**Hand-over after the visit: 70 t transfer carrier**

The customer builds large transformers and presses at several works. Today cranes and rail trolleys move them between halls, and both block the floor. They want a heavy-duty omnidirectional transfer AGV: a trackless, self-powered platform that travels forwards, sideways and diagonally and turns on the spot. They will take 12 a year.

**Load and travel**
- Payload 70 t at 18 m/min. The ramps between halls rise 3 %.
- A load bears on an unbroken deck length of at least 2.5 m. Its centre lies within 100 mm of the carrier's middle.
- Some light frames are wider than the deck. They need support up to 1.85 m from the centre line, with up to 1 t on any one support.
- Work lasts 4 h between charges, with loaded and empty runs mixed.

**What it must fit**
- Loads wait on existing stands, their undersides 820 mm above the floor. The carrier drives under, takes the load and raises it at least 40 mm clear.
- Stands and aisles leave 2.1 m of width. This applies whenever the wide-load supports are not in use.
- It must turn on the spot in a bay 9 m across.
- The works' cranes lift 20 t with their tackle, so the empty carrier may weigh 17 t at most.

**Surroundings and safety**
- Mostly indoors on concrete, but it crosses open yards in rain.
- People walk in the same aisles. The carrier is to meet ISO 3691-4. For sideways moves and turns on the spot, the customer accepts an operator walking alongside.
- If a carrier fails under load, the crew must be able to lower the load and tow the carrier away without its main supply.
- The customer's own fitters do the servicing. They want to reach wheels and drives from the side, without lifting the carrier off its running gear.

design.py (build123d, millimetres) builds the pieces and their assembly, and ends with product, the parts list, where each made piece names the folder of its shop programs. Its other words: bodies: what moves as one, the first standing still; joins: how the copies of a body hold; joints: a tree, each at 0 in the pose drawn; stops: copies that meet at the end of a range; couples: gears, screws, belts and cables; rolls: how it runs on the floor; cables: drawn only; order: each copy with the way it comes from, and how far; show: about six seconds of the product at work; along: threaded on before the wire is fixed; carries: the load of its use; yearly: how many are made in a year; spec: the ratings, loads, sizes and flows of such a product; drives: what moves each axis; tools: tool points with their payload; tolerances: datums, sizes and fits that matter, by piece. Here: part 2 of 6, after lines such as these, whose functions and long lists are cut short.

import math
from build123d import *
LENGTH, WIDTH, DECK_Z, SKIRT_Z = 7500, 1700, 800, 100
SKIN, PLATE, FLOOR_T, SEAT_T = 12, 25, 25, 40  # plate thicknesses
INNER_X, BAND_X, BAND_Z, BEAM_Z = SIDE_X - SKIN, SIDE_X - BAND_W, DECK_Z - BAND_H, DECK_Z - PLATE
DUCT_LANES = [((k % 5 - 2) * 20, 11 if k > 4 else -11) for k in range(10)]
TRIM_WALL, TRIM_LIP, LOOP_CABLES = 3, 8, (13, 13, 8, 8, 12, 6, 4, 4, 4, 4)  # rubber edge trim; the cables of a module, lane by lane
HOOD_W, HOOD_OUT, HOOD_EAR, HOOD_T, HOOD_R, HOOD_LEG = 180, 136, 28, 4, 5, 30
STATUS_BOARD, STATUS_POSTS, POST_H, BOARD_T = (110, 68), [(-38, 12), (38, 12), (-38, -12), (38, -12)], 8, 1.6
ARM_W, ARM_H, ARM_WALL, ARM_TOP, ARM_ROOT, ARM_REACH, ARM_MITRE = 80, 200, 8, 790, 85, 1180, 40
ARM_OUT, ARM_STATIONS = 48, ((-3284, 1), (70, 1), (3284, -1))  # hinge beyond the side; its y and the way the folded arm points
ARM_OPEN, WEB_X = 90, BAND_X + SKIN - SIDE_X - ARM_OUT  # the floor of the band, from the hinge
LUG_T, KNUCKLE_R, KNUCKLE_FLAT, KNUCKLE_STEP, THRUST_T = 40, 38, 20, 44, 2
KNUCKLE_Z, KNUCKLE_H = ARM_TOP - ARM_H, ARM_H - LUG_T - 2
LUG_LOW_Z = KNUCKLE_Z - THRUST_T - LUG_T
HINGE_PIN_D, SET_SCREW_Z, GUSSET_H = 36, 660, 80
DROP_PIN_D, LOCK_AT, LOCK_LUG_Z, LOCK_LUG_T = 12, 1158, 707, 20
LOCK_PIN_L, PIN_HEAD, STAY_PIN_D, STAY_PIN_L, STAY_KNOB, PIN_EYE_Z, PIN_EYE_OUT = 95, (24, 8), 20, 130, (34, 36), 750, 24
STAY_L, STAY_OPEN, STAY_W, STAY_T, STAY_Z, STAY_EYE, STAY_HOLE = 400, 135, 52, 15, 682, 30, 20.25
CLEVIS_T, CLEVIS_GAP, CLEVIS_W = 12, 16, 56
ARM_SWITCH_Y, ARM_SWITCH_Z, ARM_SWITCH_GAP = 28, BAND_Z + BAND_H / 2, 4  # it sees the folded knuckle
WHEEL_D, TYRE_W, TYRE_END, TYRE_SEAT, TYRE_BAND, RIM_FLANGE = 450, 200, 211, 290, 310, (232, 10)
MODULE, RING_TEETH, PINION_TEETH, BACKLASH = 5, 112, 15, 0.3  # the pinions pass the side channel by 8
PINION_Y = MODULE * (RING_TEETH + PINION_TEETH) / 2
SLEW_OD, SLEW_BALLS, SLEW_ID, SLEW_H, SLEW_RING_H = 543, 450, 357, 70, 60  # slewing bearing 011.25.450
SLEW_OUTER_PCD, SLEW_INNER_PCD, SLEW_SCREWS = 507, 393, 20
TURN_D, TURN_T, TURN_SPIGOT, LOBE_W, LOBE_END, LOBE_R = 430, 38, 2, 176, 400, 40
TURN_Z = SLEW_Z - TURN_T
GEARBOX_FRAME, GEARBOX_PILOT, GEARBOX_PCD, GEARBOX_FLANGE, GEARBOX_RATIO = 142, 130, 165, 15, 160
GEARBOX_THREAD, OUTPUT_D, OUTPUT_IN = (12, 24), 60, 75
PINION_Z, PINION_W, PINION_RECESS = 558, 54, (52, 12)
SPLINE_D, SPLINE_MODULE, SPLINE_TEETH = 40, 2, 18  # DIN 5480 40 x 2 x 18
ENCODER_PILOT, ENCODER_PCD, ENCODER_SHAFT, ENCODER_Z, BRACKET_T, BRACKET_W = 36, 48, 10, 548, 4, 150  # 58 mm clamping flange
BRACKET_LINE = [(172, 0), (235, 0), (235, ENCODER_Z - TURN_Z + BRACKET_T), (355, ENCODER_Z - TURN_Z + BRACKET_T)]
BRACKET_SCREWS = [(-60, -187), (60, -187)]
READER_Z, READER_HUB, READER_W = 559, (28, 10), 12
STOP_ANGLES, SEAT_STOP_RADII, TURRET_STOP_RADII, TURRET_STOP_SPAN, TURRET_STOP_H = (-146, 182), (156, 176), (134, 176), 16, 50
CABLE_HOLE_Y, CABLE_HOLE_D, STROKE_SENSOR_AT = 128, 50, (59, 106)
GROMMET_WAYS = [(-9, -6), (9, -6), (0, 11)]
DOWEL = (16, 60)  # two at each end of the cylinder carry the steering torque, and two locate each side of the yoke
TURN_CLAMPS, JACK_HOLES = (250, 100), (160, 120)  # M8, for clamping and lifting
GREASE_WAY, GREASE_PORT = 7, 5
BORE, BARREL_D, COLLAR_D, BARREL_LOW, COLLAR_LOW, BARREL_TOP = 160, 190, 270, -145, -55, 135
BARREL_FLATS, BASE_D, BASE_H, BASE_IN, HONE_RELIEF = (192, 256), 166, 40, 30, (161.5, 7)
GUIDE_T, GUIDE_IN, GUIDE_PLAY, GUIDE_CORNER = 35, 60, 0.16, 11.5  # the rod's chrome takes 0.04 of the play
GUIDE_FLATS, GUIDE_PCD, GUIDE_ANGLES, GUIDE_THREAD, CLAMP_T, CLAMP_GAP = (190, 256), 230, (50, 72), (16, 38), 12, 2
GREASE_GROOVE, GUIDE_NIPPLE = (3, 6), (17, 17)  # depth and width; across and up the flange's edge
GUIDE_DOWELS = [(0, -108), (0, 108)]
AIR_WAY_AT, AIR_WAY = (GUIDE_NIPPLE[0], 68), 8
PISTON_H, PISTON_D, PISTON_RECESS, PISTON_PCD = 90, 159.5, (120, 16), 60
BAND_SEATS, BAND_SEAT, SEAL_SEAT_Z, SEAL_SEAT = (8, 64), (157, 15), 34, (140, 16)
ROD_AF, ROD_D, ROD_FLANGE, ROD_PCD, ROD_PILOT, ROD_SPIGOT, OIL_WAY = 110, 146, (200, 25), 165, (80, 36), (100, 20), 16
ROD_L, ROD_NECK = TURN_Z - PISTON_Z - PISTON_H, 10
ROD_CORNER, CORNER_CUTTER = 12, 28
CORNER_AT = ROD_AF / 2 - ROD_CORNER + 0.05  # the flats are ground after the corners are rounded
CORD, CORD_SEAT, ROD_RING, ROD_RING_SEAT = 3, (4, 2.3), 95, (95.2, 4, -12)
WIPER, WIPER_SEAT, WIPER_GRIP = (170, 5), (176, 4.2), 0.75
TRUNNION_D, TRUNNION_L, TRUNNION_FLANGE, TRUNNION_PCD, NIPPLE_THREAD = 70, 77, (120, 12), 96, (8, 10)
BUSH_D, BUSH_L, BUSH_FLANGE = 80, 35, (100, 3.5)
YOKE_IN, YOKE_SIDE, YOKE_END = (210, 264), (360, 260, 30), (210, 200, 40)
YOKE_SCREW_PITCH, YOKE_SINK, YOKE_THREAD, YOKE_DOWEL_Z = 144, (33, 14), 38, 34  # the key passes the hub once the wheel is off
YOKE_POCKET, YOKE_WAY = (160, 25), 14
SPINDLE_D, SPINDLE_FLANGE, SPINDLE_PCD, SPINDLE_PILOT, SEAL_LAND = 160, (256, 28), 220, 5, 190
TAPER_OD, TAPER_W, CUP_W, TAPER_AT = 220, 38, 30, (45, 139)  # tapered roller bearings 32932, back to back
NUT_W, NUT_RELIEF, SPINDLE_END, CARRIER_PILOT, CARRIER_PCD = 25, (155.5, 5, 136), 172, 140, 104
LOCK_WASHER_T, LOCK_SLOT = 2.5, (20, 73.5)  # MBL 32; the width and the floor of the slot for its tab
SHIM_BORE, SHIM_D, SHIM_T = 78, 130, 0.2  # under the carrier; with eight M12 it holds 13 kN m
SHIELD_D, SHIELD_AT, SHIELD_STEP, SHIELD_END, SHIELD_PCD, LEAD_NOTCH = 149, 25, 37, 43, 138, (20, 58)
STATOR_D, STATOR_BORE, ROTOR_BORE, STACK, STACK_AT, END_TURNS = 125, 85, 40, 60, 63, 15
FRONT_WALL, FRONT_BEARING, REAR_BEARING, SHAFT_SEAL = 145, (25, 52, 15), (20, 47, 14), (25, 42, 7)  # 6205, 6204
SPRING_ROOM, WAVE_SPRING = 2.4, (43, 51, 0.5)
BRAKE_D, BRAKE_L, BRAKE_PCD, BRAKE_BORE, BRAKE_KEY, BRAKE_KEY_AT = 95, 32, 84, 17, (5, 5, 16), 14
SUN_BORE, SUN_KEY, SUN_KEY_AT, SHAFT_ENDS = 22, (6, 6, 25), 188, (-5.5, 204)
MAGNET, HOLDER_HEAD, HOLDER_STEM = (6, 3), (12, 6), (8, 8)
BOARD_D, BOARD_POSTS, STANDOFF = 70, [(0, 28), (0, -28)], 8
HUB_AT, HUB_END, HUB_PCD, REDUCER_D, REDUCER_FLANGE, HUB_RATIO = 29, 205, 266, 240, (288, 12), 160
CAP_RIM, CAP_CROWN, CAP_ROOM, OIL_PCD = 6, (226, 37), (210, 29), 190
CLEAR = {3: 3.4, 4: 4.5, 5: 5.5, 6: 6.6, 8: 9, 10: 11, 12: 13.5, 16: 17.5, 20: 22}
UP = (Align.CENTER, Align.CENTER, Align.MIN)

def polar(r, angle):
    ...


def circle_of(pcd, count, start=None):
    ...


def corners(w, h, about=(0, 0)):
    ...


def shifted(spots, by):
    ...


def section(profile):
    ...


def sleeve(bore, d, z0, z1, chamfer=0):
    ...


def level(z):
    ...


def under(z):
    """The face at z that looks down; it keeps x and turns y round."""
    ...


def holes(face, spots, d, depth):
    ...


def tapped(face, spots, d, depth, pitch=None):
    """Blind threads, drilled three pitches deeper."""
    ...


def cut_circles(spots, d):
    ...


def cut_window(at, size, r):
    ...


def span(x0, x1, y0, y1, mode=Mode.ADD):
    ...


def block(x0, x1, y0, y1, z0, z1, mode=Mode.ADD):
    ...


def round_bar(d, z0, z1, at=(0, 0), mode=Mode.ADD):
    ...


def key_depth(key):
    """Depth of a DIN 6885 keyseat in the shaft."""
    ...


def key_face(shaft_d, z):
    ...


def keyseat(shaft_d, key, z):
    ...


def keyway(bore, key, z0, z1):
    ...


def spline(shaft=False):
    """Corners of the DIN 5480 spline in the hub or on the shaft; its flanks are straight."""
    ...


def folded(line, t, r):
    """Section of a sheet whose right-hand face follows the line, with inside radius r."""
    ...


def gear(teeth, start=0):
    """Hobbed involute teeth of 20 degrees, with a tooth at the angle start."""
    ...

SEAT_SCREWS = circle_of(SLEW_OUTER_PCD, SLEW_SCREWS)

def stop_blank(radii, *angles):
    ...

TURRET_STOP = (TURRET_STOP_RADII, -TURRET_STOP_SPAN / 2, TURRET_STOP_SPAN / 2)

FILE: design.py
def knuckle_blank():
    with BuildSketch() as blank:
        Circle(KNUCKLE_R)
        flank = [(KNUCKLE_R, 0), (ARM_W / 2, KNUCKLE_FLAT), (ARM_W / 2, ARM_ROOT)]
        Polygon(*flank, *[(-x, y) for x, y in flank[::-1]], align=None)
    return blank.sketch


SET_SCREW_FACES = [Plane((way * ARM_W / 2, 0, SET_SCREW_Z - KNUCKLE_Z), x_dir=(0, 1, 0), z_dir=(way, 0, 0)) for way in (-1, 1)]


def make_knuckle():
    """As high and as wide as the arm, which is welded to it all round. Its flank lies on the cheek at a right angle."""
    with BuildPart() as knuckle:
        extrude(knuckle_blank(), ARM_H)
        block(-ARM_W, ARM_W, -ARM_W, KNUCKLE_STEP, KNUCKLE_H, ARM_H, Mode.SUBTRACT)
        holes(level(KNUCKLE_H), [(0, 0)], HINGE_PIN_D, KNUCKLE_H)
        for face in SET_SCREW_FACES:
            holes(face, [(0, 0)], 12, ARM_W / 2)
    return knuckle.part


def make_stay():
    """Its eye lies on the band when stowed, and on the arm when the holes line up."""
    with BuildPart() as stay:
        with BuildSketch():
            Circle(STAY_W / 2)
            span(-STAY_W / 2, STAY_W / 2, 0, STAY_L)
            with Locations((0, STAY_L)):
                Circle(STAY_EYE)
            cut_circles([(0, 0), (0, STAY_L)], STAY_HOLE)
        extrude(amount=STAY_T)
    return stay.part


def make_stay_lug():
    """Two make a clevis. Those on the arm are welded with the arm at its stop and the pin in."""
    with BuildPart() as lug:
        with BuildSketch():
            Circle(CLEVIS_W / 2)
            span(-STAY_EYE, 0, -CLEVIS_W / 2, CLEVIS_W / 2)
            cut_circles([(0, 0)], STAY_HOLE)
        extrude(amount=CLEVIS_T)
    return lug.part


def lug_blank():
    with BuildSketch() as blank:
        span(-ARM_OUT, ARM_W / 2, -ARM_W / 2, ARM_W / 2)
        fillet(blank.vertices().group_by(Axis.X)[-1].sort_by(Axis.Y)[-1], ARM_W / 2)
    return blank.sketch


def make_hinge_lug():
    with BuildPart() as lug:
        extrude(lug_blank(), LUG_T)
        holes(level(LUG_T), [(0, 0)], HINGE_PIN_D, LUG_T)
    return lug.part


def make_hinge_cheek():
    """Ties the two lugs, and stops the opened arm."""
    with BuildPart() as cheek:
        with BuildSketch():
            span(-ARM_OUT, ARM_W / 2, LUG_LOW_Z, ARM_TOP)
        extrude(amount=SKIN)
    return cheek.part


def make_hinge_gusset():
    with BuildPart() as gusset:
        with BuildSketch():
            Polygon((-ARM_OUT, 0), (-ARM_OUT, -GUSSET_H), (10 - ARM_OUT, -GUSSET_H), (ARM_W / 2 - 12, -10), (ARM_W / 2 - 12, 0), align=None)
        extrude(amount=SKIN)
    return gusset.part


def make_hinge_pad():
    """Fills the band behind the middle hinge."""
    with BuildPart() as pad:
        with BuildSketch():
            span(-60, 60, BAND_Z + SKIN, DECK_Z - SKIN)
            cut_circles([(ARM_SWITCH_Y, ARM_SWITCH_Z)], 18)
        extrude(amount=PLATE)
    return pad.part


def make_lock_lug():
    """Takes the lock pin; its shoulder stops the folded arm."""
    with BuildPart() as lug:
        with BuildSketch() as outline:
            span(WEB_X, ARM_W / 2 - 6, -26, 70)
            fillet(outline.vertices().group_by(Axis.X)[-1], 12)
            span(WEB_X, -ARM_W / 2, -110, 0)
            cut_circles([(0, 0)], DROP_PIN_D + 2)
        extrude(amount=LOCK_LUG_T)
    return lug.part


def make_pin_eye():
    with BuildPart() as eye:
        with BuildSketch():
            Circle(PIN_EYE_OUT - 2)
            span(2 - PIN_EYE_OUT, PIN_EYE_OUT - 2, 0, PIN_EYE_OUT)
            cut_circles([(0, 0)], STAY_PIN_D + 1)
        extrude(amount=SKIN)
    return eye.part


HINGE_PIN_PROFILE = sleeve(0, HINGE_PIN_D - 0.1, 0, ARM_TOP - LUG_LOW_Z, 1.5)


def turned(profile):
    with BuildPart() as piece:
        revolve(section(profile), Axis.Z)
    return piece.part


def make_hinge_pin():
    return turned(HINGE_PIN_PROFILE)


def make_thrust_washer():
    with BuildPart() as washer:
        with BuildSketch():
            Circle(22.5)
            cut_circles([(0, 0)], HINGE_PIN_D + 0.5)
        extrude(amount=THRUST_T)
    return washer.part


# ================================================================ turret
INNER_RING_SCREWS, ROD_SCREWS = circle_of(SLEW_INNER_PCD, SLEW_SCREWS), circle_of(ROD_PCD, 8)
GEARBOX_HOLES, ROD_DOWELS = circle_of(GEARBOX_PCD, 4), circle_of(ROD_PCD, 2, 0)
GEARBOX_SCREWS = shifted(GEARBOX_HOLES, (0, PINION_Y))
CABLE_HOLES = [(0, -CABLE_HOLE_Y), (0, CABLE_HOLE_Y)]
TURN_SPIGOT_D, TURN_TOP = SLEW_ID - 0.1, TURN_T + TURN_SPIGOT
SLEW_PORTS, SLEW_WAY = circle_of(SLEW_INNER_PCD, 2, 0), (TURN_D - SLEW_INNER_PCD) / 2 + 4  # grease goes from the plate's rim up into the inner ring
SLEW_NIPPLE_FACES = [Plane((way * TURN_D / 2, 0, TURN_T / 2), x_dir=(0, 1, 0), z_dir=(way, 0, 0)) for way in (-1, 1)]


def turn_plate_blank():
    with BuildSketch() as blank:
        Circle(TURN_D / 2)
        with Locations((0, LOBE_END / 2)):
            RectangleRounded(LOBE_W, LOBE_END, LOBE_R)
    return blank.sketch


def make_turn_plate():
    with BuildPart() as plate:
        extrude(turn_plate_blank(), TURN_TOP)
        revolve(section(sleeve(TURN_SPIGOT_D, 3 * PINION_Y, TURN_T, TURN_TOP)), Axis.Z, mode=Mode.SUBTRACT)
        holes(level(TURN_TOP), [(0, 0)], ROD_PILOT[0], TURN_TOP)
        holes(level(TURN_TOP), [(0, PINION_Y)], GEARBOX_PILOT, TURN_TOP)
        holes(level(TURN_TOP), CABLE_HOLES, CABLE_HOLE_D, TURN_TOP)
        holes(level(TURN_TOP), ROD_SCREWS, CLEAR[16], TURN_TOP)
        holes(level(TURN_TOP), INNER_RING_SCREWS, 16, TURN_TOP)
        holes(level(TURN_TOP), ROD_DOWELS, DOWEL[0], TURN_TOP)
        holes(level(TURN_TOP), [STROKE_SENSOR_AT], 18, TURN_TOP)
        holes(level(TURN_TOP), corners(*TURN_CLAMPS), 8, TURN_TOP)
        tapped(under(0), [(x, -y) for x, y in GEARBOX_SCREWS], *GEARBOX_THREAD)
        tapped(under(0), [(x, -y) for x, y in BRACKET_SCREWS], 6, 15)
        holes(level(TURN_T), SLEW_PORTS, GREASE_PORT, TURN_T / 2)
        for face in SLEW_NIPPLE_FACES:
            holes(face, [(0, 0)], GREASE_WAY, SLEW_WAY)
            holes(face, [(0, 0)], *NIPPLE_THREAD)
    return plate.part


def make_turret_stop():
    with BuildPart() as stop:
        extrude(stop_blank(*TURRET_STOP), TURRET_STOP_H)
    return stop.part


PINION_OD = MODULE * (PINION_TEETH + 2)
PINION_SEAT, PINION_BORE = PINION_W - PINION_RECESS[1], SPLINE_D - 2 * SPLINE_MODULE
PINION_PROFILE = [(PINION_BORE, 0, 0.5), (PINION_OD, 0, 1), (PINION_OD, PINION_W, 1), (PINION_RECESS[0], PINION_W, 0.5), (PINION_RECESS[0], PINION_SEAT), (PINION_BORE, PINION_SEAT)]
READER_PROFILE = [(ENCODER_SHAFT, 0), (READER_HUB[0], 0, 0.5), READER_HUB, (PINION_OD, READER_HUB[1]), (PINION_OD, READER_HUB[1] + READER_W), (ENCODER_SHAFT, READER_HUB[1] + READER_W)]
READER_SCREW_FACE = key_face(READER_HUB[0], READER_HUB[1] / 2)
PINION_WASHER = (50, 4)


def make_steering_pinion():
    with BuildPart() as pinion:
        revolve(section(PINION_PROFILE), Axis.Z)
        extrude(gear(PINION_TEETH), PINION_W, dir=(0, 0, 1), mode=Mode.INTERSECT)
        with BuildSketch():
            Polygon(*spline(), align=None)
        extrude(amount=PINION_SEAT, mode=Mode.SUBTRACT)
    return pinion.part


def make_pinion_washer():
    with BuildPart() as washer:
        with BuildSketch():
            Circle(PINION_WASHER[0] / 2)
            cut_circles([(0, 0)], CLEAR[10])
        extrude(amount=PINION_WASHER[1])
    return washer.part


def make_encoder_pinion():
    with BuildPart() as pinion:
        revolve(section(READER_PROFILE), Axis.Z)
        extrude(gear(PINION_TEETH), READER_HUB[1] + READER_W, dir=(0, 0, 1), mode=Mode.INTERSECT)
        holes(READER_SCREW_FACE, [(0, 0)], 4, READER_HUB[0] / 2)
    return pinion.part


BRACKET_SECTION = Plane((BRACKET_W / 2, 0, 0), x_dir=(0, -1, 0), z_dir=(-1, 0, 0))
ENCODER_SCREWS = circle_of(ENCODER_PCD, 3, -90)
BRACKET_TOP = BRACKET_LINE[-1][1] + BRACKET_T


def make_encoder_bracket():
    with BuildPart() as bracket:
        extrude(BRACKET_SECTION * folded(BRACKET_LINE, BRACKET_T, HOOD_R), BRACKET_W, dir=(-1, 0, 0))
        holes(level(BRACKET_T), BRACKET_SCREWS, 7.5, BRACKET_T)
        holes(level(BRACKET_TOP), [(0, -PINION_Y)], ENCODER_PILOT + 0.3, BRACKET_T)
        holes(level(BRACKET_TOP), shifted(ENCODER_SCREWS, (0, -PINION_Y)), CLEAR[3], BRACKET_T)
    return bracket.part


# ================================================================ lift cylinder and yoke
ROD_SQUARE = ROD_L - ROD_FLANGE[1] - ROD_NECK
ROD_ROUNDED = ROD_SQUARE - CORNER_CUTTER / 2 - 1
ROD_END, ROD_DOWEL_DEPTH = ROD_L + ROD_PILOT[1], 17
ROD_PROFILE = [(OIL_WAY, -ROD_SPIGOT[1]), (ROD_SPIGOT[0] - 0.06, -ROD_SPIGOT[1], 1.5), (ROD_SPIGOT[0] - 0.06, 0), (ROD_D, 0, 1), (ROD_D, ROD_L - ROD_FLANGE[1]),
               (ROD_FLANGE[0], ROD_L - ROD_FLANGE[1], 1), (ROD_FLANGE[0], ROD_L, 1), (ROD_PILOT[0] - 0.1, ROD_L), (ROD_PILOT[0] - 0.1, ROD_END, 1), (OIL_WAY, ROD_END)]
PISTON_SCREWS = circle_of(PISTON_PCD, 4)
GUIDE_SCREWS = [spot for angle in GUIDE_ANGLES for spot in corners(*polar(GUIDE_PCD, angle))]
TRUNNION_SCREWS = circle_of(TRUNNION_PCD, 4)


def groove(root_d, width, z):
    revolve(section(sleeve(root_d, root_d + 40, z, z + width)), Axis.Z, mode=Mode.SUBTRACT)


def reamed(face, spots, d, depth):
    """Blind dowel holes, drilled a little deeper."""
    tool = Solid.revolve(section([(0, 0), (d, 0), (d, -depth), (d - 0.3, -depth), (d - 0.3, -depth - 0.5), (0, -depth - 0.5 - 0.3 * (d - 0.3))]), 360, Axis.Z)
    add([face * Pos(x, y) * tool for x, y in spots], mode=Mode.SUBTRACT)


def corner_rounding():
    """What comes off one corner of the rod, with the cutter's run-out."""
    reach = CORNER_AT + CORNER_CUTTER / 2
    with BuildPart() as rounding:
        with BuildSketch(level(ROD_ROUNDED)) as corner:
            span(CORNER_AT, reach, CORNER_AT, reach)
            cut_circles([(CORNER_AT, CORNER_AT)], 2 * ROD_CORNER)
        extrude(amount=-ROD_ROUNDED)
        revolve(corner.sketch.faces(), Axis((0, reach, ROD_ROUNDED), (-1, 0, 0)), 90)
    return rounding.part


def make_piston_rod():
    """Square where it runs in the guide, so that it steers the barrel. Its rounded corners fill the guide's, and keep the grease in."""
    rounding = corner_rounding()
    with BuildPart() as rod:
        revolve(section(ROD_PROFILE), Axis.Z)
        with BuildSketch():
            Circle(ROD_D)
            Rectangle(ROD_AF, ROD_AF, mode=Mode.SUBTRACT)
        extrude(amount=ROD_SQUARE, mode=Mode.SUBTRACT)
        with PolarLocations(0, 4):
            add(rounding, mode=Mode.SUBTRACT)
        groove(*ROD_RING_SEAT)
        holes(level(ROD_L), ROD_SCREWS, 16, ROD_FLANGE[1])
        reamed(level(ROD_L), ROD_DOWELS, DOWEL[0], ROD_DOWEL_DEPTH)
        tapped(level(ROD_END), [(0, 0)], 22, 18, 1.5)  # oil port M22 x 1.5, ISO 9974
        tapped(under(-ROD_SPIGOT[1]), PISTON_SCREWS, 12, 30)
    return rod.part


PISTON_POCKET = PISTON_H - ROD_SPIGOT[1] - 0.5
PISTON_PROFILE = [(OIL_WAY, PISTON_RECESS[1]), PISTON_RECESS, (PISTON_RECESS[0], 0, 1), (PISTON_D, 0, 2), (PISTON_D, PISTON_H, 2),
                  (ROD_SPIGOT[0], PISTON_H, 1.5), (ROD_SPIGOT[0], PISTON_POCKET), (OIL_WAY, PISTON_POCKET)]
PISTON_GROOVES = [(*BAND_SEAT, z) for z in BAND_SEATS] + [(*SEAL_SEAT, SEAL_SEAT_Z)]


def make_piston():
    with BuildPart() as piston:
        revolve(section(PISTON_PROFILE), Axis.Z)
        for seat in PISTON_GROOVES:
            groove(*seat)
        holes(level(PISTON_H), PISTON_SCREWS, CLEAR[12], PISTON_H)
    return piston.part


BORE_LOW = BARREL_LOW + BASE_IN + HONE_RELIEF[1]
BARREL_PROFILE = [(BASE_D, BARREL_LOW, 1), (BARREL_D, BARREL_LOW, 1), (BARREL_D, COLLAR_LOW), (COLLAR_D, COLLAR_LOW, 2), (COLLAR_D, BARREL_TOP, 1),
                  (BORE, BARREL_TOP, 2), (BORE, BORE_LOW), (HONE_RELIEF[0], BORE_LOW), (HONE_RELIEF[0], BARREL_LOW + BASE_IN), (BASE_D, BARREL_LOW + BASE_IN)]
BUSH_FACES = [Plane((0, way * BARREL_FLATS[1] / 2, 0), x_dir=(1, 0, 0), z_dir=(0, way, 0)) for way in (-1, 1)]
BASE_PROFILE, GUIDE_DOWEL_DEPTH = sleeve(0, BASE_D - 0.2, 0, BASE_H, 1), DOWEL[1] - GUIDE_T + 1


def make_cylinder_barrel():
    with BuildPart() as barrel:
        revolve(section(BARREL_PROFILE), Axis.Z)
        Box(*BARREL_FLATS, 4 * BARREL_TOP, mode=Mode.INTERSECT)
        for face in BUSH_FACES:
            holes(face, [(0, 0)], BUSH_D, BUSH_L + 1)
        tapped(level(BARREL_TOP), GUIDE_SCREWS, *GUIDE_THREAD)
        reamed(level(BARREL_TOP), GUIDE_DOWELS, DOWEL[0], GUIDE_DOWEL_DEPTH)
    return barrel.part


def make_cylinder_base():
    return turned(BASE_PROFILE)


WIPER_Z = GUIDE_T - WIPER_SEAT[1]
GUIDE_PROFILE = [(0, -GUIDE_IN), (BORE - 0.14, -GUIDE_IN, 1.5), (BORE - 0.14, 0), (COLLAR_D, 0, 1), (COLLAR_D, GUIDE_T, 1), (WIPER_SEAT[0], GUIDE_T, 0.5), (WIPER_SEAT[0], WIPER_Z), (0, WIPER_Z)]
GUIDE_EDGE, GUIDE_WALL = Plane.XZ.offset(GUIDE_FLATS[1] / 2), (GUIDE_FLATS[1] - ROD_AF) / 2
BREATHER_FACE = Plane((AIR_WAY_AT[0], GUIDE_FLATS[1] / 2, GUIDE_NIPPLE[1]), x_dir=(1, 0, 0), z_dir=(0, 1, 0))
AIR_WAY_UP, AIR_WAY_IN = GUIDE_IN + GUIDE_NIPPLE[1] + 5, GUIDE_FLATS[1] / 2 - AIR_WAY_AT[1]


def make_rod_guide():
    """A nipple feeds a groove that greases all four flats: the gap beside it is 0.08 on the flats and 0.25 at the corners, so it fills all round."""
    with BuildPart() as guide:
        revolve(section(GUIDE_PROFILE), Axis.Z)
        Box(*GUIDE_FLATS, 4 * GUIDE_IN, mode=Mode.INTERSECT)
        with BuildSketch():
            RectangleRounded(ROD_AF + GUIDE_PLAY, ROD_AF + GUIDE_PLAY, GUIDE_CORNER)
        extrude(amount=GUIDE_IN, both=True, mode=Mode.SUBTRACT)
        with BuildSketch(level(GUIDE_NIPPLE[1])):
            RectangleRounded(*[ROD_AF + GUIDE_PLAY + 2 * GREASE_GROOVE[0]] * 2, GUIDE_CORNER + GREASE_GROOVE[0])
        extrude(amount=GREASE_GROOVE[1] / 2, both=True, mode=Mode.SUBTRACT)
        holes(GUIDE_EDGE, [GUIDE_NIPPLE], GREASE_WAY, GUIDE_WALL)
        holes(GUIDE_EDGE, [GUIDE_NIPPLE], *NIPPLE_THREAD)
        holes(level(GUIDE_T), GUIDE_SCREWS, CLEAR[16], GUIDE_T)
        holes(level(GUIDE_T), GUIDE_DOWELS, DOWEL[0], GUIDE_T)
        holes(level(GUIDE_T), corners(*JACK_HOLES), 8, GUIDE_T)
        holes(level(AIR_WAY_UP - GUIDE_IN), [AIR_WAY_AT], AIR_WAY, AIR_WAY_UP)
        holes(BREATHER_FACE, [(0, 0)], GREASE_WAY, AIR_WAY_IN)
        holes(BREATHER_FACE, [(0, 0)], *NIPPLE_THREAD)
    return guide.part


def make_guide_clamp():
    """Takes the heads of the guide's eight screws, and clamps the wiper. Each screw is drawn to 90 kN, which reaches the bronze as 100 MPa;
    the oil pulls 37 kN of it at the top stop."""
    with BuildPart() as clamp:
        with BuildSketch():
            Circle(COLLAR_D / 2)
            Rectangle(*GUIDE_FLATS, mode=Mode.INTERSECT)
            cut_window((0, 0), [ROD_AF + 2 * CLAMP_GAP] * 2, ROD_CORNER + CLAMP_GAP)
            cut_circles(GUIDE_SCREWS + GUIDE_DOWELS, CLEAR[16])
            cut_circles(corners(*JACK_HOLES), CLEAR[8])
        extrude(amount=CLAMP_T)
    return clamp.part


def make_rod_wiper():
    with BuildPart() as wiper:
        with BuildSketch():
            Circle(WIPER[0] / 2)
            cut_window((0, 0), [ROD_AF - 2 * WIPER_GRIP] * 2, ROD_CORNER - WIPER_GRIP)
        extrude(amount=WIPER[1])
    return wiper.part


BUSH_BORE, BUSH_SEAT, JOURNAL_D = TRUNNION_D + 0.15, BUSH_D + 0.09, TRUNNION_D - 0.04  # the bore closes by 0.1 as the bush is pressed in
BUSH_PROFILE = [(BUSH_BORE, -BUSH_L, 0.5), (BUSH_SEAT, -BUSH_L, 1), (BUSH_SEAT, 0), (BUSH_FLANGE[0], 0), (*BUSH_FLANGE, 0.5), (BUSH_BORE, BUSH_FLANGE[1], 1)]
TRUNNION_PROFILE = [(0, -TRUNNION_L), (JOURNAL_D, -TRUNNION_L, 2), (JOURNAL_D, 0), (TRUNNION_FLANGE[0], 0, 0.5), (*TRUNNION_FLANGE, 1), (0, TRUNNION_FLANGE[1])]


def make_trunnion_bush():
    return turned(BUSH_PROFILE)


def make_trunnion_pin():
    with BuildPart() as pin:
        revolve(section(TRUNNION_PROFILE), Axis.Z)
        holes(level(TRUNNION_FLANGE[1]), TRUNNION_SCREWS, CLEAR[10], TRUNNION_FLANGE[1])
        holes(level(TRUNNION_FLANGE[1]), [(0, 0)], GREASE_WAY, TRUNNION_FLANGE[1] + TRUNNION_L)  # grease goes in behind the bush
        holes(level(TRUNNION_FLANGE[1]), [(0, 0)], *NIPPLE_THREAD)
    return pin.part


SPINDLE_SCREWS, COUNTERBORE = circle_of(SPINDLE_PCD, 8), (26, 16.5)  # for ISO 4762 M16
YOKE_SPAN, YOKE_DOWEL_DEPTH = YOKE_IN[1] + YOKE_END[2], DOWEL[1] - YOKE_SIDE[2] + 1
YOKE_SCREWS, YOKE_DOWELS = corners(YOKE_SPAN, YOKE_SCREW_PITCH), [(way * YOKE_SPAN / 2, YOKE_DOWEL_Z) for way in (-1, 1)]
YOKE_END_FACES = [Plane((way * YOKE_END[0] / 2, 0, YOKE_END[2] / 2), x_dir=(0, 0, -way), z_dir=(way, 0, 0)) for way in (-1, 1)]
YOKE_END_TAPS = [(0, way * YOKE_SCREW_PITCH / 2) for way in (-1, 1)]
PLUG_FACES = [Plane((way * YOKE_SIDE[0] / 2, 0, YOKE_SIDE[2] / 2), x_dir=(0, 1, 0), z_dir=(way, 0, 0)) for way in (-1, 1)]


def yoke_side_blank():
    with BuildSketch() as blank:
        Rectangle(*YOKE_SIDE[:2])
        chamfer(blank.vertices(), 25)
    return blank.sketch


def make_yoke_side():
    """Carries a wheel's whole drive, and unscrews from the yoke with it."""
    with BuildPart() as side:
        extrude(yoke_side_blank(), YOKE_SIDE[2])
        holes(level(YOKE_SIDE[2]), [(0, 0)], *YOKE_POCKET)
        holes(under(0), SPINDLE_SCREWS, CLEAR[16], YOKE_SIDE[2])
        holes(under(0), SPINDLE_SCREWS, *COUNTERBORE)
        holes(level(YOKE_SIDE[2]), YOKE_SCREWS, CLEAR[20], YOKE_SIDE[2])
        holes(level(YOKE_SIDE[2]), YOKE_SCREWS, *YOKE_SINK)
        holes(level(YOKE_SIDE[2]), YOKE_DOWELS, DOWEL[0], YOKE_SIDE[2])
        for face in PLUG_FACES:
            holes(face, [(0, 0)], YOKE_WAY, YOKE_SIDE[0] / 2)
            tapped(face, [(0, 0)], 20, 12, 1.5)
    return side.part


def make_yoke_end():
    with BuildPart() as end:
        Box(*YOKE_END, align=UP)
        holes(level(YOKE_END[2]), [(0, 0)], TRUNNION_D, YOKE_END[2])
        holes(level(YOKE_END[2]), TRUNNION_SCREWS, 10, YOKE_END[2])
        for face in YOKE_END_FACES:
            tapped(face, YOKE_END_TAPS, 20, YOKE_THREAD)
            reamed(face, [(0, YOKE_DOWEL_Z)], DOWEL[0], YOKE_DOWEL_DEPTH)
    return end.part


# ================================================================ hub drive
NUT_AT, STACK_END = TAPER_AT[1] + LOCK_WASHER_T, STACK_AT + STACK
NUT_END, BEARING_END, MOTOR_END = NUT_AT + NUT_W, FRONT_WALL + FRONT_BEARING[2], FRONT_WALL - 3
SPRING_SEAT = BEARING_END + SPRING_ROOM
STATOR_SEAT, ROTOR_SEAT, TYRE_FIT = STATOR_D + 0.06, ROTOR_BORE + 0.08, TYRE_SEAT - 0.1  # the stator is bonded and the rim slides on, so that neither strains a bearing seat
CONE_FIT = SPINDLE_D - 0.03  # g6: the cones slide, so that the nut can set them
SPINDLE_OUTSIDE = [(YOKE_POCKET[0] - 0.12, -SPINDLE_PILOT, 0.5), (YOKE_POCKET[0] - 0.12, 0), (SPINDLE_FLANGE[0], 0, 1), (*SPINDLE_FLANGE, 1),
                   (SEAL_LAND, SPINDLE_FLANGE[1]), (SEAL_LAND, TAPER_AT[0], 1), (CONE_FIT, TAPER_AT[0]), (CONE_FIT, NUT_RELIEF[2]), (SPINDLE_D, sum(NUT_RELIEF[1:])), (SPINDLE_D, NUT_END, 2)]
SPINDLE_PROFILE = [(SHIELD_D + 1, -SPINDLE_PILOT, 0.5), *SPINDLE_OUTSIDE, (CARRIER_PILOT - 0.04, NUT_END), (CARRIER_PILOT - 0.04, SPINDLE_END, 0.5),
                   (SHAFT_SEAL[1], SPINDLE_END, 0.5), (SHAFT_SEAL[1], SPRING_SEAT), (FRONT_BEARING[1], SPRING_SEAT), (FRONT_BEARING[1], MOTOR_END, 0.5), (STATOR_D - 4, MOTOR_END),
                   (STATOR_D - 4, STACK_END), (STATOR_SEAT, STACK_END), (STATOR_SEAT, SHIELD_STEP, 0.5), (SHIELD_D + 1, SHIELD_STEP)]
IDLER_PROFILE = [(0, -SPINDLE_PILOT), *SPINDLE_OUTSIDE, (0, NUT_END)]
SHIELD_SCREWS, CARRIER_SCREWS, BRAKE_SCREWS, CARRIER_THREAD = circle_of(SHIELD_PCD, 4), circle_of(CARRIER_PCD, 8), circle_of(BRAKE_PCD, 3, 90), 20
HUB_SCREWS = circle_of(HUB_PCD, 12)  # four keep the reducer shut, eight hold the wheel
CAP_SCREWS, WHEEL_SCREWS = HUB_SCREWS[1::3], HUB_SCREWS[0::3] + HUB_SCREWS[2::3]

def stub_axle(profile):
    revolve(section(profile), Axis.Z)
    groove(*NUT_RELIEF)
    with BuildSketch(key_face(2 * LOCK_SLOT[1], NUT_END)) as slot:
        SlotCenterToCenter(2 * (NUT_END - TAPER_AT[1]), LOCK_SLOT[0])
    extrude(slot.sketch, SPINDLE_D / 2 - LOCK_SLOT[1] + 1, mode=Mode.SUBTRACT)
    holes(level(SPINDLE_FLANGE[1]), SPINDLE_SCREWS, 16, SPINDLE_FLANGE[1])


def make_spindle():
    """Stub axle and motor housing in one."""
    with BuildPart() as spindle:
        stub_axle(SPINDLE_PROFILE)
        tapped(level(SPINDLE_END), CARRIER_SCREWS, 12, CARRIER_THREAD)  # blind, so that no oil reaches the motor
        tapped(under(SHIELD_STEP), SHIELD_SCREWS, 5, 15)
    return spindle.part


def make_idler_spindle():
    with BuildPart() as spindle:
        stub_axle(IDLER_PROFILE)
    return spindle.part


REAR_BEARING_AT = SHIELD_END - REAR_BEARING[2]
SHIELD_PROFILE = [(38, SHIELD_AT, 0.5), (SHIELD_D, SHIELD_AT, 0.5), (SHIELD_D, SHIELD_STEP), (STATOR_SEAT - 0.12, SHIELD_STEP), (STATOR_SEAT - 0.12, SHIELD_END, 0.5),
                  (REAR_BEARING[1], SHIELD_END, 0.5), (REAR_BEARING[1], REAR_BEARING_AT), (38, REAR_BEARING_AT)]


def make_end_shield():
    with BuildPart() as shield:
        revolve(section(SHIELD_PROFILE), Axis.Z)
        holes(level(SHIELD_END), SHIELD_SCREWS, CLEAR[5], SHIELD_END)
        holes(level(SHIELD_END), BRAKE_SCREWS, 5, SHIELD_END)
        with BuildSketch():
            for way in (-1, 1):
                with Locations((way * SHIELD_D / 2, 0)):
                    SlotOverall(SHIELD_D - 2 * LEAD_NOTCH[1] + LEAD_NOTCH[0], LEAD_NOTCH[0])
        extrude(amount=SHIELD_END, mode=Mode.SUBTRACT)
    return shield.part


SEAL_END = SPINDLE_END + 1
ROTOR_SHAFT_PROFILE = [(0, SHAFT_ENDS[0]), (BRAKE_BORE - 0.01, SHAFT_ENDS[0], 0.5), (BRAKE_BORE - 0.01, REAR_BEARING_AT - 1), (REAR_BEARING[0] + 0.01, REAR_BEARING_AT - 1, 0.5), (REAR_BEARING[0] + 0.01, SHIELD_END),
                       (26, SHIELD_END, 0.3), (26, STACK_AT), (ROTOR_SEAT, STACK_AT, 1), (ROTOR_SEAT, STACK_END), (48, STACK_END, 0.5), (48, STACK_END + 6, 0.5), (31, STACK_END + 6),
                       (31, FRONT_WALL, 0.3), (FRONT_BEARING[0] + 0.01, FRONT_WALL), (FRONT_BEARING[0] + 0.01, SEAL_END, 0.8), (SUN_BORE - 0.01, SEAL_END), (SUN_BORE - 0.01, SHAFT_ENDS[1], 0.5), (0, SHAFT_ENDS[1])]
MAGNET_POCKET = (MAGNET[0] + 0.1, 2 - HOLDER_HEAD[1])
HOLDER_PROFILE = [(0, MAGNET_POCKET[1]), MAGNET_POCKET, (MAGNET_POCKET[0], -HOLDER_HEAD[1]), (HOLDER_HEAD[0], -HOLDER_HEAD[1], 0.3), (HOLDER_HEAD[0], 0),
                  (HOLDER_STEM[0] - 0.06, 0), (HOLDER_STEM[0] - 0.06, HOLDER_STEM[1] - 1, 0.5), (0, HOLDER_STEM[1] - 1)]


def make_rotor_shaft():
    with BuildPart() as shaft:
        revolve(section(ROTOR_SHAFT_PROFILE), Axis.Z)
        keyseat(BRAKE_BORE, BRAKE_KEY, BRAKE_KEY_AT)
        keyseat(SUN_BORE, SUN_KEY, SUN_KEY_AT)
        holes(under(SHAFT_ENDS[0]), [(0, 0)], *HOLDER_STEM)
    return shaft.part


def make_magnet_holder():
    """Keeps the encoder's magnet away from the steel shaft."""
    return turned(HOLDER_PROFILE)


CUP_SEATS = (TAPER_AT[0] + TAPER_W, TAPER_AT[1] - TAPER_W)
HUB_RECESS, CAP_RECESS = REDUCER_D + 2 * CORD_SEAT[0], CAP_ROOM[0] - 1 + 2 * CORD_SEAT[0]  # for the O-rings on both faces of the reducer's flange
HUB_PROFILE = [(TAPER_OD - 0.04, HUB_AT, 1), (TYRE_FIT, HUB_AT, 1), (TYRE_FIT, HUB_END, 1),
               (HUB_RECESS, HUB_END), (HUB_RECESS, HUB_END - CORD_SEAT[1]), (REDUCER_D, HUB_END - CORD_SEAT[1], 0.5), (REDUCER_D, FRONT_WALL),
               (TAPER_OD - 0.04, FRONT_WALL, 1), (TAPER_OD - 0.04, CUP_SEATS[1]), (206, CUP_SEATS[1]), (206, CUP_SEATS[0]), (TAPER_OD - 0.04, CUP_SEATS[0])]


def make_wheel_hub():
    with BuildPart() as hub:
        revolve(section(HUB_PROFILE), Axis.Z)
        tapped(level(HUB_END), HUB_SCREWS, 12, 22)
    return hub.part


CAP_PROFILE = [(0, CAP_ROOM[1]), CAP_ROOM, (CAP_ROOM[0], CORD_SEAT[1]), (CAP_RECESS, CORD_SEAT[1]), (CAP_RECESS, 0), (REDUCER_FLANGE[0], 0, 0.5),
               (REDUCER_FLANGE[0], CAP_RIM, 0.5), (CAP_CROWN[0], CAP_RIM), (*CAP_CROWN, 4), (0, CAP_CROWN[1])]
IDLER_CAP_T = REDUCER_FLANGE[1] + CAP_RIM
IDLER_CAP_PROFILE = [(0, -8), (REDUCER_D - 0.1, -8, 1), (REDUCER_D - 0.1, 0), (REDUCER_FLANGE[0], 0, 0.5), (REDUCER_FLANGE[0], IDLER_CAP_T, 0.5), (0, IDLER_CAP_T)]
OIL_HOLES = circle_of(OIL_PCD, 2, 90)  # one drains while the other vents; turned level, they set the oil's height


def make_hub_cap():
    with BuildPart() as cap:
        revolve(section(CAP_PROFILE), Axis.Z)
        holes(level(CAP_RIM), HUB_SCREWS, CLEAR[12], CAP_RIM)
        holes(level(CAP_CROWN[1]), OIL_HOLES, 12, CAP_CROWN[1])
    return cap.part


def make_idler_cap():
    """Shuts the grease-packed hub of an undriven wheel."""
    with BuildPart() as cap:
        revolve(section(IDLER_CAP_PROFILE), Axis.Z)
        holes(level(IDLER_CAP_T), HUB_SCREWS, CLEAR[12], IDLER_CAP_T)
    return cap.part


def make_encoder_board():
    with BuildPart() as board:
        with BuildSketch():
            Circle(BOARD_D / 2)
            cut_circles(BOARD_POSTS, 3.2)
        extrude(amount=BOARD_T)
    return board.part


# ================================================================ bought: fasteners
def hex_socket(af, top, depth):
    with BuildSketch(level(top)) as socket:
        RegularPolygon(af / 2, 6, major_radius=False)
    extrude(socket.sketch, -depth, mode=Mode.SUBTRACT)


def shank(d, length):
    return [(0, -length), (d, -length, min(0.6, 0.12 * d))]


def make_cap_screw(d, length):
    head, af = {3: (5.5, 2.5), 4: (7, 3), 5: (8.5, 4), 6: (10, 5), 8: (13, 6), 10: (16, 8), 12: (18, 10), 16: (24, 14), 20: (30, 17)}[d]
    with BuildPart() as screw:
        revolve(section([*shank(d, length), (d, 0), (head, 0), (head, d, 0.09 * d), (0, d)]), Axis.Z)
        hex_socket(af, d, 0.55 * d)
    return screw.part


def make_button_screw(d, length):
    head, af = {4: (7.6, 2.5), 6: (10.5, 4), 10: (17.5, 6)}[d]
    with BuildPart() as screw:
        revolve(section([*shank(d, length), (d, 0), (head, 0), (head, 0.08 * d), (0.9 * head, 0.24 * d), (1.25 * af, 0.55 * d), (0, 0.55 * d)]), Axis.Z)
        hex_socket(af, 0.55 * d, 0.33 * d)
    return screw.part


def make_countersunk_screw(d, length):
    with BuildPart() as screw:
        revolve(section([*shank(d, length), (d, -0.62 * d), (2.24 * d, 0), (0, 0)]), Axis.Z)
        hex_socket(2 * d / 3, 0, 0.4 * d)
    return screw.part


def make_set_screw(d, length):
    with BuildPart() as screw:
        revolve(section([*shank(d, length), (d, 0), (0, 0)]), Axis.Z)
        hex_socket(d / 2, 0, 0.39 * length)
    return screw.part


def make_tapping_screw():
    return turned([(0, -9.5), (0.6, -9.5), (2.9, -7.2), (2.9, 0), (5.5, 0), (5.5, 2.4, 1), (0, 2.4)])


def make_drop_pin(length):
    return turned([(0, -length), (DROP_PIN_D, -length, 2), (DROP_PIN_D, 0), (PIN_HEAD[0], 0, 0.5), (*PIN_HEAD, 2), (0, PIN_HEAD[1])])


def make_stay_pin():
    d, h = STAY_KNOB
    return turned([(0, -STAY_PIN_L), (STAY_PIN_D - 8, -STAY_PIN_L), (STAY_PIN_D, 15 - STAY_PIN_L), (STAY_PIN_D, 0), (d, 0), (d, 5, 1), (14, 5), (14, h - 8), (d, h - 8, 2), (d, h, 2), (0, h)])


SHOULDER_L, SHOULDER_THREAD = 2 * CLEVIS_T + CLEVIS_GAP, (16, 22)


def make_shoulder_screw():
    with BuildPart() as screw:
        revolve(section([*shank(SHOULDER_THREAD[0], SHOULDER_L + SHOULDER_THREAD[1]), (SHOULDER_THREAD[0], -SHOULDER_L), (STAY_PIN_D, -SHOULDER_L), (STAY_PIN_D, 0), (30, 0), (30, 14, 1), (0, 14)]), Axis.Z)
        hex_socket(10, 14, 8)
    return screw.part


def make_nut(d):
    af, h = {16: (24, 14.8)}[d]
    with BuildPart() as nut:
        with BuildSketch():
            RegularPolygon(af / 2, 6, major_radius=False)
            cut_circles([(0, 0)], d)
        extrude(amount=h)
    return nut.part


def make_dowel(d, length):
    return turned(sleeve(0, d, 0, length, d / 10))


def make_oil_plug():
    with BuildPart() as plug:
        revolve(section([*shank(12, 8), (12, 0), (17, 0), (17, 4, 0.5), (0, 4)]), Axis.Z)
        hex_socket(6, 4, 7)
    return plug.part


def make_grease_nipple():
    with BuildPart() as nipple:
        with BuildSketch():
            RegularPolygon(4.5, 6, major_radius=False)
        extrude(amount=3)
        revolve(section([(2, -6), (8, -6, 0.5), (8, 3), (5.8, 3), (5, 5), (6.5, 7), (4.5, 10), (2, 10)]), Axis.Z)
        holes(level(3), [(0, 0)], 2, 3)
    return nipple.part


def make_sensor_nut():
    with BuildPart() as nut:
        with BuildSketch():
            RegularPolygon(12, 6, major_radius=False)
            cut_circles([(0, 0)], 18)
        extrude(amount=4)
    return nut.part


def make_key(key):
    with BuildPart() as bar:
        with BuildSketch(level(-key_depth(key))):
            SlotOverall(key[2], key[0])
        extrude(amount=key[1])
    return bar.part


def make_standoff():
    with BuildPart() as post:
        with BuildSketch():
            RegularPolygon(2.75, 6, major_radius=False)
        extrude(amount=STANDOFF)
        round_bar(3, -5, 0)
        holes(level(STANDOFF), [(0, 0)], 3, 6)
    return post.part


def make_grommet(third):
    """Split, with a way for a wheel's two cables and a third; pressed into its hole, it grips them."""
    with BuildPart() as grommet:
        revolve(section([(0, -14), (CABLE_HOLE_D - 7, -14), (CABLE_HOLE_D - 7, 2, 1.5), (CABLE_HOLE_D + 6, 2), (CABLE_HOLE_D + 6, 0), (CABLE_HOLE_D + 1.5, 0),
                         (CABLE_HOLE_D + 1.5, -TURN_TOP), (0, -TURN_TOP)]), Axis.Z)
        for spot, d in zip(GROMMET_WAYS, (LOOP_CABLES[0], LOOP_CABLES[2], third)):
            holes(level(0), [spot], d, TURN_TOP)
    return grommet.part


def way_outline(size, grow, mode=Mode.ADD):
    if size[0] == size[1]:
        Circle(size[0] / 2 + grow, mode=mode)
    else:
        SlotOverall(size[0] + 2 * grow, size[1] + 2 * grow, mode=mode)


def make_edge_trim(size, t, cables=()):
    """Lines a slot or hole in a plate. Given cables, it is a split insert that fills the slot and grips them."""
    with BuildPart() as trim:
        for grow, z0, z1 in ((TRIM_LIP, -TRIM_WALL, 0), (0, 0, t), (TRIM_LIP, t, t + TRIM_WALL)):
            with BuildSketch(level(z0)):
                way_outline(size, grow)
                for lane, d in zip(DUCT_LANES, cables):
                    cut_circles([lane], d)
                if not cables:
                    way_outline(size, -TRIM_WALL, Mode.SUBTRACT)
            extrude(amount=z1 - z0)
    return trim.part


HUB_PLUGS, PLUG_SEAT, PLUG_THREAD = {"Power": (40, 46, 100), "Signal": (23, 27, 75)}, 32, 12  # thread, nut and length; the socket's height


def make_hub_socket(thread):
    with BuildPart() as socket:
        with BuildSketch():
            RegularPolygon(thread / 2 + 0.5, 6, major_radius=False)
        extrude(amount=8)
        revolve(section([(0, -9), (20, -9, 0.5), (20, 8), (thread, 8), (thread, PLUG_SEAT, 0.5), (0, PLUG_SEAT)]), Axis.Z)
    return socket.part


def make_hub_plug(thread, nut, length):
    """Its pins and key are left out."""
    mouth, neck, body = PLUG_SEAT - PLUG_THREAD, PLUG_SEAT + PLUG_THREAD, thread - 2
    return turned([(0, PLUG_SEAT), (thread, PLUG_SEAT), (thread, mouth), (nut, mouth, 0.5), (nut, neck, 1), (body, neck), (body, length, 3), (0, length)])


# ================================================================ bought: running gear
# Balls, rollers, windings and the teeth inside the reducers are left out
def make_tyre_band():
    """The steel rim that the tread is cast on; its flange clears the heads of the cap's screws."""
    with BuildPart() as rim:
        revolve(section([(TYRE_SEAT, TYRE_END - TYRE_W, 2), (TYRE_BAND, TYRE_END - TYRE_W, 0.5), (TYRE_BAND, RIM_END, 3), (RIM_FLANGE[0], RIM_END),
                         (RIM_FLANGE[0], RIM_END - RIM_FLANGE[1]), (TYRE_SEAT, RIM_END - RIM_FLANGE[1])]), Axis.Z)
        holes(level(RIM_END), WHEEL_SCREWS, CLEAR[12], RIM_FLANGE[1])
        holes(level(RIM_END), CAP_SCREWS, 21, RIM_FLANGE[1])
    return rim.part


def make_tyre():
    z0, z1 = TYRE_END - TYRE_W + 0.5, TYRE_END - 0.5
    return turned([(TYRE_BAND, z0), (WHEEL_D, z0 + 10, 6), (WHEEL_D, z1 - 10, 6), (TYRE_BAND, z1)])


def make_taper_cone():
    return turned([(SPINDLE_D, 0, 2.5), (202, 0), (207.9, TAPER_W - CUP_W), (191.9, TAPER_W), (SPINDLE_D, TAPER_W, 1)])


def make_taper_cup():
    return turned([(208, TAPER_W - CUP_W), (TAPER_OD, TAPER_W - CUP_W), (TAPER_OD, TAPER_W, 2), (192, TAPER_W)])


def race_d(bearing):
    return bearing[0] + 0.32 * (bearing[1] - bearing[0])


def make_inner_ring(bearing):
    return turned(sleeve(bearing[0], race_d(bearing), 0, bearing[2], 0.5))


def make_outer_ring(bearing):
    return turned(sleeve(race_d(bearing) + 0.06, bearing[1], 0, bearing[2], 0.5))


def make_lip_seal(bore, d, width):
    """Its sprung lip is drawn as it lies on the shaft."""
    return turned([(bore, 0), (d, 0), (d, width, 0.5), (d - 4, width), (d - 4, 0.3 * width), (bore + 4, 0.3 * width), (bore + 4, 0.8 * width), (bore, 0.8 * width)])


def make_lock_nut():
    with BuildPart() as nut:
        revolve(section(sleeve(SPINDLE_D, 190, 0, NUT_W, 1.5)), Axis.Z)
        with PolarLocations(95, 4):
            Box(10, 14, NUT_W, align=UP, mode=Mode.SUBTRACT)
    return nut.part


def make_lock_washer():
    """Its inner tab lies in the spindle's slot. Of the outer tabs only the one that is bent into the nut is drawn."""
    with BuildPart() as washer:
        revolve(section(sleeve(SPINDLE_D + 0.3, 183, 0, LOCK_WASHER_T)), Axis.Z)
        block(LOCK_SLOT[1] + 0.5, 85, -9, 9, 0, LOCK_WASHER_T)
        block(90.1, 90.1 + LOCK_WASHER_T, -6.8, 6.8, 0, 12)
    return washer.part


def make_wave_spring():
    """Four waves, drawn 0.3 into the bearing that they press."""
    bore, d, t = WAVE_SPRING
    rise = (SPRING_ROOM + 0.3 - t) / 2
    rims = [Edge.make_spline([Vector(*polar(across / 2, a), -t - rise + rise * math.cos(math.radians(4 * a))) for a in range(0, 360, 15)], periodic=True) for across in (bore, d)]
    with BuildPart() as spring:
        add(Solid.extrude(Face.make_surface_from_curves(*rims), (0, 0, t)))
    return spring.part


def make_stator():
    turns, z0, z1 = (STATOR_BORE + 3, STATOR_D - 7), STACK_AT - END_TURNS, STACK_END + END_TURNS
    return turned([(STATOR_BORE, STACK_AT), (turns[0], STACK_AT), (turns[0], z0, 3), (turns[1], z0, 3), (turns[1], STACK_AT), (STATOR_D, STACK_AT), (STATOR_D, STACK_END),
                   (turns[1], STACK_END), (turns[1], z1, 3), (turns[0], z1, 3), (turns[0], STACK_END), (STATOR_BORE, STACK_END)])


def make_rotor():
    return turned(sleeve(ROTOR_BORE, STATOR_BORE - 1.5, STACK_AT, STACK_END, 0.5))


BRAKE_AT = SHIELD_AT - BRAKE_L


def make_brake_body():
    with BuildPart() as brake:
        revolve(section([(33, BRAKE_AT), (BRAKE_D, BRAKE_AT, 1), (BRAKE_D, SHIELD_AT), (33, SHIELD_AT), (33, 21.1), (72, 21.1), (72, 14.9), (33, 14.9)]), Axis.Z)
        holes(level(SHIELD_AT), BRAKE_SCREWS, CLEAR[5], BRAKE_L)
        tapped(under(BRAKE_AT), BOARD_POSTS, 3, 7)
    return brake.part


def make_brake_disc():
    with BuildPart() as disc:
        revolve(section([(BRAKE_BORE, 5), (31, 5), (31, 15), (70, 15), (70, 21), (31, 21), (31, 24), (BRAKE_BORE, 24)]), Axis.Z)
        keyway(BRAKE_BORE, BRAKE_KEY, 5, 24)
    return disc.part


CARRIER_END, RING_END, SUN_AT, SUN_END = SPINDLE_END + 68, HUB_END + REDUCER_FLANGE[1], SEAL_END + 2, SEAL_END + 62
RIM_END, CARRIER_SINK, REDUCER_FLOAT = RING_END + CAP_RIM + RIM_FLANGE[1], 15, 2.5


def make_friction_shim():
    with BuildPart() as shim:
        with BuildSketch():
            Circle(SHIM_D / 2)
            cut_circles([(0, 0)], SHIM_BORE)
            cut_circles(CARRIER_SCREWS, CLEAR[12])
        extrude(amount=SHIM_T)
    return shim.part


def make_reducer_carrier():
    """Two cheeks on eight hollow pins, which pass through the windows of the cycloid discs and take the screws."""
    seat = SPINDLE_END + SHIM_T
    with BuildPart() as carrier:
        revolve(section([(44, seat), (CARRIER_PILOT, seat), (CARRIER_PILOT, SPINDLE_END - 3), (200, SPINDLE_END - 3, 1), (200, CARRIER_END, 2), (44, CARRIER_END),
                         (44, SUN_END + 0.1), (50, SUN_END + 0.1), (50, SUN_AT - 0.1), (44, SUN_AT - 0.1)]), Axis.Z)
        holes(level(CARRIER_END), CARRIER_SCREWS, CLEAR[12], CARRIER_END - SPINDLE_END)
        holes(level(CARRIER_END), CARRIER_SCREWS, 20, CARRIER_SINK)
    return carrier.part


def make_reducer_ring():
    """Its 160 rollers mesh with discs of 159 lobes. They are longer than the discs are wide, so that it floats along the axle."""
    lid, top = CARRIER_END + REDUCER_FLOAT, RING_END + CAP_ROOM[1] - 1
    with BuildPart() as ring:
        revolve(section([(200.1, SPINDLE_END), (REDUCER_D - 0.05, SPINDLE_END, 1), (REDUCER_D - 0.05, HUB_END), (REDUCER_FLANGE[0], HUB_END), (REDUCER_FLANGE[0], RING_END),
                         (209, RING_END), (209, top, 1), (0, top), (0, SUN_END - 14), (SUN_BORE - 2, SUN_END - 14, 1), (SUN_BORE - 2, lid), (200.1, lid)]), Axis.Z)
        holes(level(RING_END), HUB_SCREWS, CLEAR[12], REDUCER_FLANGE[1])
        holes(level(top), CARRIER_SCREWS, 20, top - lid)
        holes(level(top), OIL_HOLES, 10, top - lid)
    return ring.part


def make_reducer_sun():
    """The eccentric input, which runs in its own bearings in the carrier, and on needles on the pin of the ring's lid."""
    with BuildPart() as sun:
        revolve(section(sleeve(SUN_BORE, 49.9, SUN_AT, SUN_END, 0.5)), Axis.Z)
        keyway(SUN_BORE, SUN_KEY, SUN_AT, SUN_END)
    return sun.part


def make_slewing_outer():
    z0, race = SLEW_H - SLEW_RING_H, SLEW_BALLS + 2
    with BuildPart() as ring:
        extrude(Pos(0, 0, z0) * gear(RING_TEETH, 90), 50, dir=(0, 0, 1))
        round_bar(SLEW_OD, z0, SLEW_H)
        revolve(section([(0, z0), (race, z0), (race, 22.9), (race + 22.1, 22.9), (race + 22.1, 47.1), (race, 47.1), (race, SLEW_H), (0, SLEW_H)]), Axis.Z, mode=Mode.SUBTRACT)
        tapped(level(SLEW_H), SEAT_SCREWS, 16, 38)
    return ring.part


def make_slewing_inner():
    race = SLEW_BALLS - 2
    with BuildPart() as ring:
        revolve(section([(SLEW_ID, 0, 0.5), (race, 0), (race, 23), (race + 26, 23), (race + 26, 47), (race, 47), (race, SLEW_RING_H), (SLEW_ID, SLEW_RING_H)]), Axis.Z)
        holes(level(SLEW_RING_H), INNER_RING_SCREWS, CLEAR[16], SLEW_RING_H)
        holes(level(SLEW_RING_H), INNER_RING_SCREWS, *COUNTERBORE)
        holes(under(0), SLEW_PORTS, GREASE_PORT, SLEW_H / 2 + 4)
        for way in (-1, 1):
            holes(Plane((way * (race / 2 + 13), 0, SLEW_H / 2), z_dir=(way, 0, 0)), [(0, 0)], GREASE_PORT - 1, (race - SLEW_INNER_PCD) / 2 + 13)
    return ring.part


GEARBOX_L, SERVO_L, SERVO_FRAME, SERVO_PLUG, SHOULDER = 180, 230, 110, 72, PINION_Z - TURN_Z
GEARBOX_NOSE = SHOULDER - 2
